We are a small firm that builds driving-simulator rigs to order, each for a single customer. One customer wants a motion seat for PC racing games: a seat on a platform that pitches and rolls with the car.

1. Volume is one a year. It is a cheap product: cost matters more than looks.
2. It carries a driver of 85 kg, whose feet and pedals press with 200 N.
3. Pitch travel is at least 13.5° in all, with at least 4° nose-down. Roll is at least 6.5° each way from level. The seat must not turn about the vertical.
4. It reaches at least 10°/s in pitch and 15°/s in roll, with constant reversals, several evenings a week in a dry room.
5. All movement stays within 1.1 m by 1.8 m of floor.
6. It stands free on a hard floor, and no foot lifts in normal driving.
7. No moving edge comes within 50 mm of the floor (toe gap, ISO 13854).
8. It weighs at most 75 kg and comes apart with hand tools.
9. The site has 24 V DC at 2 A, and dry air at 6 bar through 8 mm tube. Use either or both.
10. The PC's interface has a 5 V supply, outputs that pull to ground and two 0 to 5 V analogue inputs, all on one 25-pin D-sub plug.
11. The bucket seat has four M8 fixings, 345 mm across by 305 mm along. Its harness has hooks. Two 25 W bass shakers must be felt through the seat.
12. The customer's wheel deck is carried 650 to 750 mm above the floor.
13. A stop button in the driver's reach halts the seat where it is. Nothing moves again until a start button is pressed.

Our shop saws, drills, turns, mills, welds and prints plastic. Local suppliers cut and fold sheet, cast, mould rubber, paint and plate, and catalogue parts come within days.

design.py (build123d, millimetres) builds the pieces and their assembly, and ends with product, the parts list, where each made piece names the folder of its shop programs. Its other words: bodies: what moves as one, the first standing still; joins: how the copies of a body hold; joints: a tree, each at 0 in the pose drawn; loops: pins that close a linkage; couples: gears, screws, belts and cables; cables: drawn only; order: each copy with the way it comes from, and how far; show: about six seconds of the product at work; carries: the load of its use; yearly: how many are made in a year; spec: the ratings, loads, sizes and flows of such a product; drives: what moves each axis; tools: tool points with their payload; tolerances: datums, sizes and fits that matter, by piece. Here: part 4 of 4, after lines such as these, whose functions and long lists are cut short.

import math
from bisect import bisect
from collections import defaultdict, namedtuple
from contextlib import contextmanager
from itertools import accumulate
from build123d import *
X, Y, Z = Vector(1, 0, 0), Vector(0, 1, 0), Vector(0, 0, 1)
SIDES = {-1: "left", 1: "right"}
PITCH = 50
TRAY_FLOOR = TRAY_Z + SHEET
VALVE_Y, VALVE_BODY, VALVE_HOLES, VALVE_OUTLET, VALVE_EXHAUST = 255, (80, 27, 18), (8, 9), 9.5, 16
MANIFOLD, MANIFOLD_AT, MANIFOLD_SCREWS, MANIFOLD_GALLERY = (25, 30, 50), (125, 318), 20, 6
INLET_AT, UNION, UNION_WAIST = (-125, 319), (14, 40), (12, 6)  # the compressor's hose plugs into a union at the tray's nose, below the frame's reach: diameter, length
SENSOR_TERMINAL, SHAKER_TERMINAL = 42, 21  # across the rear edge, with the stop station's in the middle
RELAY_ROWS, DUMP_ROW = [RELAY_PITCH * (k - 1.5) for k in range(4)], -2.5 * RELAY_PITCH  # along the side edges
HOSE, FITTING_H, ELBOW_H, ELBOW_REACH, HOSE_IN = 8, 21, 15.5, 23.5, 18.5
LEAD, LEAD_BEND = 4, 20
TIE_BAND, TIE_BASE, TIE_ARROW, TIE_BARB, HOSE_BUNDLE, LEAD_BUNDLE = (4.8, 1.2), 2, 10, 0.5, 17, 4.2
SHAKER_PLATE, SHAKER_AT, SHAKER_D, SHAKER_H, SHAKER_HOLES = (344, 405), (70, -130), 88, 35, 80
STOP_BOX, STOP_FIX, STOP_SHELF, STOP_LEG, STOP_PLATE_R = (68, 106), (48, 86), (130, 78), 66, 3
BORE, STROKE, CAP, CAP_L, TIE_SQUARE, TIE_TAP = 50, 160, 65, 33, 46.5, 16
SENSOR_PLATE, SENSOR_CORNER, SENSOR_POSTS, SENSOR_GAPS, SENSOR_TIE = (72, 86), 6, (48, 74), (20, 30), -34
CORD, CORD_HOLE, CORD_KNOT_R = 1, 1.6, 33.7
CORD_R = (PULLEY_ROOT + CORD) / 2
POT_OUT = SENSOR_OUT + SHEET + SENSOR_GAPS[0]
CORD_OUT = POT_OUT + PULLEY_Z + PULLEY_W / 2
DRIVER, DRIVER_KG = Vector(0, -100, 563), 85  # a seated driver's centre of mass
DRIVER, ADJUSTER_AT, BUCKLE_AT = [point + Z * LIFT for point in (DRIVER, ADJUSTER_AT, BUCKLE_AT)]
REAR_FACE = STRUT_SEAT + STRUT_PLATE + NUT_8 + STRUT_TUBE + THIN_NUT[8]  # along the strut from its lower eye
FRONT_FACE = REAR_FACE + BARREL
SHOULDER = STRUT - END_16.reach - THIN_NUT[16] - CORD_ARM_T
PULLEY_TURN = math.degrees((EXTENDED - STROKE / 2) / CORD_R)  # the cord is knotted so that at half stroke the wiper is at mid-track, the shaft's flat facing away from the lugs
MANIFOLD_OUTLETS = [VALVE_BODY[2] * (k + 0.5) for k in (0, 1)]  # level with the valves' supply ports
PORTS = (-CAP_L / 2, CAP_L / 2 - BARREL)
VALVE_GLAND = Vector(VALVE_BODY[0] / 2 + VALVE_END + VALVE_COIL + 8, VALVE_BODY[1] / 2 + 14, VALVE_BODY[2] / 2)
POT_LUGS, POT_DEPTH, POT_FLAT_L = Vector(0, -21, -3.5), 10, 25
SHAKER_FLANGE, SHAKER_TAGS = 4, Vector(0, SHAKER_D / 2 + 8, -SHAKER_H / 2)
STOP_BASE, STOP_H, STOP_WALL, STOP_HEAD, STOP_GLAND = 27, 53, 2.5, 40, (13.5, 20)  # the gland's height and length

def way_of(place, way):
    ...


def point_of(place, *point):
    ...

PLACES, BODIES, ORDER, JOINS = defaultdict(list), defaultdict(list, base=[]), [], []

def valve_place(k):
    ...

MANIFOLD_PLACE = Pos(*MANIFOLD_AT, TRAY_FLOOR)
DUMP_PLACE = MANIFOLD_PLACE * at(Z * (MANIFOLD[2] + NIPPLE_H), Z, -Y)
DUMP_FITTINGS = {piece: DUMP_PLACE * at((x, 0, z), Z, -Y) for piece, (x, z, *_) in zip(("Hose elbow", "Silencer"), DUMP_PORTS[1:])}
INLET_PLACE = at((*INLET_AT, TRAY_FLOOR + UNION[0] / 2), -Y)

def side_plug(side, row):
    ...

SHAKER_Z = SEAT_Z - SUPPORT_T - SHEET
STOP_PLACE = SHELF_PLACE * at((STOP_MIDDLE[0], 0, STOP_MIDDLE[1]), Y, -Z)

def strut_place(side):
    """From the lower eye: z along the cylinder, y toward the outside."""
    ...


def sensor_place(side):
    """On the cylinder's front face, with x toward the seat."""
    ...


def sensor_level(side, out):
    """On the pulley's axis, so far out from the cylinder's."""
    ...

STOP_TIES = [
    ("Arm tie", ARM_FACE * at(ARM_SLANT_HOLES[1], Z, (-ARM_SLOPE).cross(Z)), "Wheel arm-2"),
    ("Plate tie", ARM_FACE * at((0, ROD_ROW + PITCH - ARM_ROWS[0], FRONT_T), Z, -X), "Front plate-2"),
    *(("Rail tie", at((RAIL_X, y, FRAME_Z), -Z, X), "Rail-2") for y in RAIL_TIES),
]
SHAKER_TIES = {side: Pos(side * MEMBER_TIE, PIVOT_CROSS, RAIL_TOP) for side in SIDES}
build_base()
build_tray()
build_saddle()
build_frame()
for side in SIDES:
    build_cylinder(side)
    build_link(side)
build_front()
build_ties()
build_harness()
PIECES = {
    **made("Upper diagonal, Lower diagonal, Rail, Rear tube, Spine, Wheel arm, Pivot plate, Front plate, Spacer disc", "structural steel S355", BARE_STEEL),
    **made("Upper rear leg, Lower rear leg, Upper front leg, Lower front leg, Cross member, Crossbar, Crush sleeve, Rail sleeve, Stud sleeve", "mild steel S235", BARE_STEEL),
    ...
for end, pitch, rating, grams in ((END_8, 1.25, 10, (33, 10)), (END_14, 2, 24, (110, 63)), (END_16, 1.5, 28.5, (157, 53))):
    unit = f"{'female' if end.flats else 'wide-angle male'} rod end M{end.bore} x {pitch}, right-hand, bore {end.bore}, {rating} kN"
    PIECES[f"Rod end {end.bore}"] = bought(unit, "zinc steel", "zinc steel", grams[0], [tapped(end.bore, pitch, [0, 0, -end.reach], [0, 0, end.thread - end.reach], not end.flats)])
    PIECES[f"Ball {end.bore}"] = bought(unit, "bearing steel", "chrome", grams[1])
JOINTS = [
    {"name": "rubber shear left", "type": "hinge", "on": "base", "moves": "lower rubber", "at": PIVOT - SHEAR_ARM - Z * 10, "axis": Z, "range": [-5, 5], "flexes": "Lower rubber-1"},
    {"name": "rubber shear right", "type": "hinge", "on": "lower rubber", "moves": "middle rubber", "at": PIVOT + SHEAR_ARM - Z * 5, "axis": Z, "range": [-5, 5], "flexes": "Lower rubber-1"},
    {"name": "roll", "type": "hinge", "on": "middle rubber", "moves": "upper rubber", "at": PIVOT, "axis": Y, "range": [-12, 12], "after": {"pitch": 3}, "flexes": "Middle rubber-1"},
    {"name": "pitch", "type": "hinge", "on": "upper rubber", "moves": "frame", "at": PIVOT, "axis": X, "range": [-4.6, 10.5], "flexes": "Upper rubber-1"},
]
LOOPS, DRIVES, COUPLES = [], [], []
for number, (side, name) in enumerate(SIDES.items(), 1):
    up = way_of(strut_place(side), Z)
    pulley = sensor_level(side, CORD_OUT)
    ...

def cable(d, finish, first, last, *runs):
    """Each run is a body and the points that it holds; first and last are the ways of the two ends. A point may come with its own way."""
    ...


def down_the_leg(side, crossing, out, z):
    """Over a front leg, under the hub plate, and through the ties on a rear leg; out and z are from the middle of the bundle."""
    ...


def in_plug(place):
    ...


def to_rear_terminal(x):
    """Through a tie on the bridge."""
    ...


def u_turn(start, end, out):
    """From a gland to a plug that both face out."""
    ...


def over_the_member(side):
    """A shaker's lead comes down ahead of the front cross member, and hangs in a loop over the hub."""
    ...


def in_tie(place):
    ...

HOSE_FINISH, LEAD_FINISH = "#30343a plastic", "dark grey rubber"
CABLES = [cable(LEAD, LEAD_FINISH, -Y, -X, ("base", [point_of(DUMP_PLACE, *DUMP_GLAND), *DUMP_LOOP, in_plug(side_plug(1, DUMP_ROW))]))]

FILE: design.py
for k, (side, name) in enumerate(SIDES.items()):
    strut, sensor, barrel = strut_place(side), sensor_place(side), f"{name} barrel"
    up, level, port = way_of(strut, Z), TRAY_FLOOR + (k + 0.5) * VALVE_BODY[2], VALVE_BODY[1] / 2 + FITTING_H
    beside = CAP / 2 + ELBOW_H
    bend = MANIFOLD_AT[1] - VALVE_Y - port
    quarter = [(Vector(bend, VALVE_Y + port, level) + Y.rotate(Axis.Z, angle) * bend, -X.rotate(Axis.Z, angle)) for angle in (0, 45, 90)]
    CABLES.append(cable(HOSE, HOSE_FINISH, -X, -Y, ("base", [Vector(MANIFOLD_AT[0] - MANIFOLD[0] / 2 - FITTING_H, MANIFOLD_AT[1], level), *quarter])))
    for near, z in zip(SIDES, PORTS):
        mouth = FRONT_FACE + z - ELBOW_REACH
        past = [(point_of(strut, 2 * HOSE * side * (near < 0), beside, height), up) for height in (REAR_FACE - PITCH, mouth - 2 * PITCH) if height > REAR_FACE - 2 * PITCH]
        CABLES.append(cable(HOSE, HOSE_FINISH, -Y, up, ("base", [Vector(side * near * VALVE_OUTLET, VALVE_Y - port, level), *down_the_leg(side, 190 + 6 * near, -1, near * HOSE / 2)]), (barrel, [*past, point_of(strut, 0, beside, mouth)])))
    for end in SIDES:
        gland = point_of(valve_place(k), -end * VALVE_GLAND.X, VALVE_GLAND.Y, VALVE_GLAND.Z)
        CABLES.append(cable(LEAD, LEAD_FINISH, X * end, -X * end, ("base", u_turn(gland, in_plug(side_plug(end, RELAY_ROWS[1 - k])), X * end))))
    lugs, ((tie, _), socket) = point_of(sensor_level(side, POT_OUT), *POT_LUGS), to_rear_terminal(side * SENSOR_TERMINAL)
    CABLES.append(cable(LEAD, LEAD_FINISH, -Y, up, ("base", [socket, (tie, -Y), (tie + Vector(side * LEAD_BEND, -LEAD_BEND, LEAD), X * side), *down_the_leg(side, 220, 6, 0)]), (barrel, [(lugs - up * 3 * PITCH, up), (point_of(sensor_level(side, POT_OUT), 0, SENSOR_TIE, -LEAD_BUNDLE / 2), up), lugs])))
    tags = Vector(side * SHAKER_AT[0], SHAKER_AT[1], SHAKER_Z) + SHAKER_TAGS
    CABLES.append(cable(LEAD, LEAD_FINISH, Y, Y, ("frame", [tags, in_tie(SHAKER_TIES[side]), *over_the_member(side)]), ("base", to_rear_terminal(side * SHAKER_TERMINAL))))
    groove, wrap = sensor_level(side, CORD_OUT), math.radians(180 - PULLEY_TURN)
    turn = [(point_of(groove, CORD_R * math.cos(a), CORD_R * math.sin(a), 0), way_of(groove, Vector(-math.sin(a), math.cos(a)))) for a in (wrap * (i / 4 - 1) for i in range(5))]
    CABLES.append(cable(CORD, "white plastic", -up, up, (f"{name} pulley", turn), (f"{name} rod", [point_of(sensor, CORD_OUT, CORD_R, SHOULDER - FRONT_FACE)])))

tied = [in_tie(place) for _, place, _ in STOP_TIES]
CABLES.append(cable(LEAD, LEAD_FINISH, Y, Y, ("frame", [
    point_of(STOP_PLACE, 0, -STOP_BOX[1] / 2 - STOP_GLAND[1], STOP_GLAND[0]), Vector(220, 496, 672), Vector(196, 486, 625), tied[0], Vector(197, 550, 510), Vector(197, 552, 390), tied[1],
    Vector(197, 540, 220), Vector(197, 470, 157), Vector(184, 390, 147), *tied[2:], Vector(110, 105, 147), (Vector(55, 120, 139), Vector(-1, 0.6, -0.3))]), ("base", to_rear_terminal(0))))

# The supply hose rises from the inlet union, and crosses over the board's cover to the dump valve.
SUPPLY_BEND = 40
inlet, elbow_mouth = point_of(INLET_PLACE, 0, 0, UNION[1] / 2), point_of(DUMP_FITTINGS["Hose elbow"], ELBOW_REACH, 0, ELBOW_H)
corner = Vector(inlet.X, inlet.Y - SUPPLY_BEND, elbow_mouth.Z)
across = (elbow_mouth - corner).normalized()
CABLES.append(cable(HOSE, HOSE_FINISH, -Y, X, ("base", [inlet, (inlet + (Z - Y) * SUPPLY_BEND, Z), (corner - Z * SUPPLY_BEND, Z), (corner + across * SUPPLY_BEND, across), elbow_mouth])))

product = {
    "name": "Two-axis pneumatic seat mover",
    "yearly": 1,
    "pieces": PIECES,
    "bodies": BODIES,
    "joins": JOINS,
    "joints": JOINTS,
    "loops": LOOPS,
    "couples": COUPLES,
    "drives": DRIVES,
    "tolerances": {"together": [
        ["Spine", "Upper gusset"], ["Spine", "Lower gusset"], ["Spine", "Spine strap"], ["Rear tube", "Lower gusset"], ["Rear tube", "Spine strap"], ["Rear tube", "Corner plate"], ["Rail", "Corner plate"],
    ]},
    # Supply, through the D-sub on the relay board:
    #   24 V DC, 2 A, from the bench supply: fuse (2 A), stop button, holding relay; behind it the dump valve's coil, the relays, and through them the valves' coils (five of 3 W, 125 mA each; four channels spare).
    #   5 V, 10 mA, from the PC's interface board: both potentiometers, whose wipers return to its two analogue inputs; a lost wiper reads 0 V, which no stroke gives.
    #   Sound from the amplifier, 25 W into 4 ohm a channel (2.5 A, two pins each way): one shaker each.
    # Right cylinder: upper valve, relays 1 (in) and 2 (out). Left cylinder: lower valve, relays 3 (out) and 4 (in). Each coil has its two-core lead to a side plug; sensors, shakers and the stop station have theirs to the rear ones.
    # Air, 6 bar from the compressor's filter and regulator, at the inlet union: a hose to the dump valve, from the manifold one to each valve, and two from each valve to its cylinder.
    # All hoses are soft polyamide tube 8 x 6, 10 bar, which bends to a radius of 23; the semi-rigid grade kinks in the tray.
    # The exhaust throttles are locked at 130 mm/s (12 degrees a second in pitch, 20 in roll), and the inlet throttles so that a first stroke from empty chambers stays under 200.
    # The stop button drops the holding relay: both valves spring to their closed centres and hold the seat, the dump valve vents their supply, and a pin of the D-sub tells the PC.
    # Nothing moves again until the start button is pressed. The buttons on the inlet throttles let the trapped air out, and the seat can then be moved by hand.
    "cables": CABLES,
    "tools": [{"on": "Seat-1", "at": DRIVER, "payload_kg": DRIVER_KG}],
    "carries": [{"on": ["Seat-1"], "newtons": DRIVER_KG * 10}, {"on": ["Footboard-1"], "newtons": 200}],
    "spec": {
        "grams": 66000,
        "volts": 24,
        "loads": [{"in": "Manifold-1", "bar": 6}],
        "flows": [{"of": "air", "bar": 6, "in": point_of(DUMP_PLACE, 0, 0, 5), "out": point_of(MANIFOLD_PLACE, 2 - MANIFOLD[0] / 2 - FITTING_H, 0, z), "bore": 5} for z in MANIFOLD_OUTLETS],
        "mates": [["Manifold-1", "G1/4"]],
    },
    "order": ORDER,
    "show": [
        {"move": {"left cylinder": 45, "right cylinder": 45}, "seconds": 0.7},
        {"move": {"left cylinder": 45, "right cylinder": -85}, "seconds": 1.6},
        {"move": {"left cylinder": -85, "right cylinder": 45}, "seconds": 1.6},
        {"move": {"left cylinder": -50, "right cylinder": -50}, "seconds": 1.2},
        {"move": {"left cylinder": 0, "right cylinder": 0}, "seconds": 0.8},
    ],
}
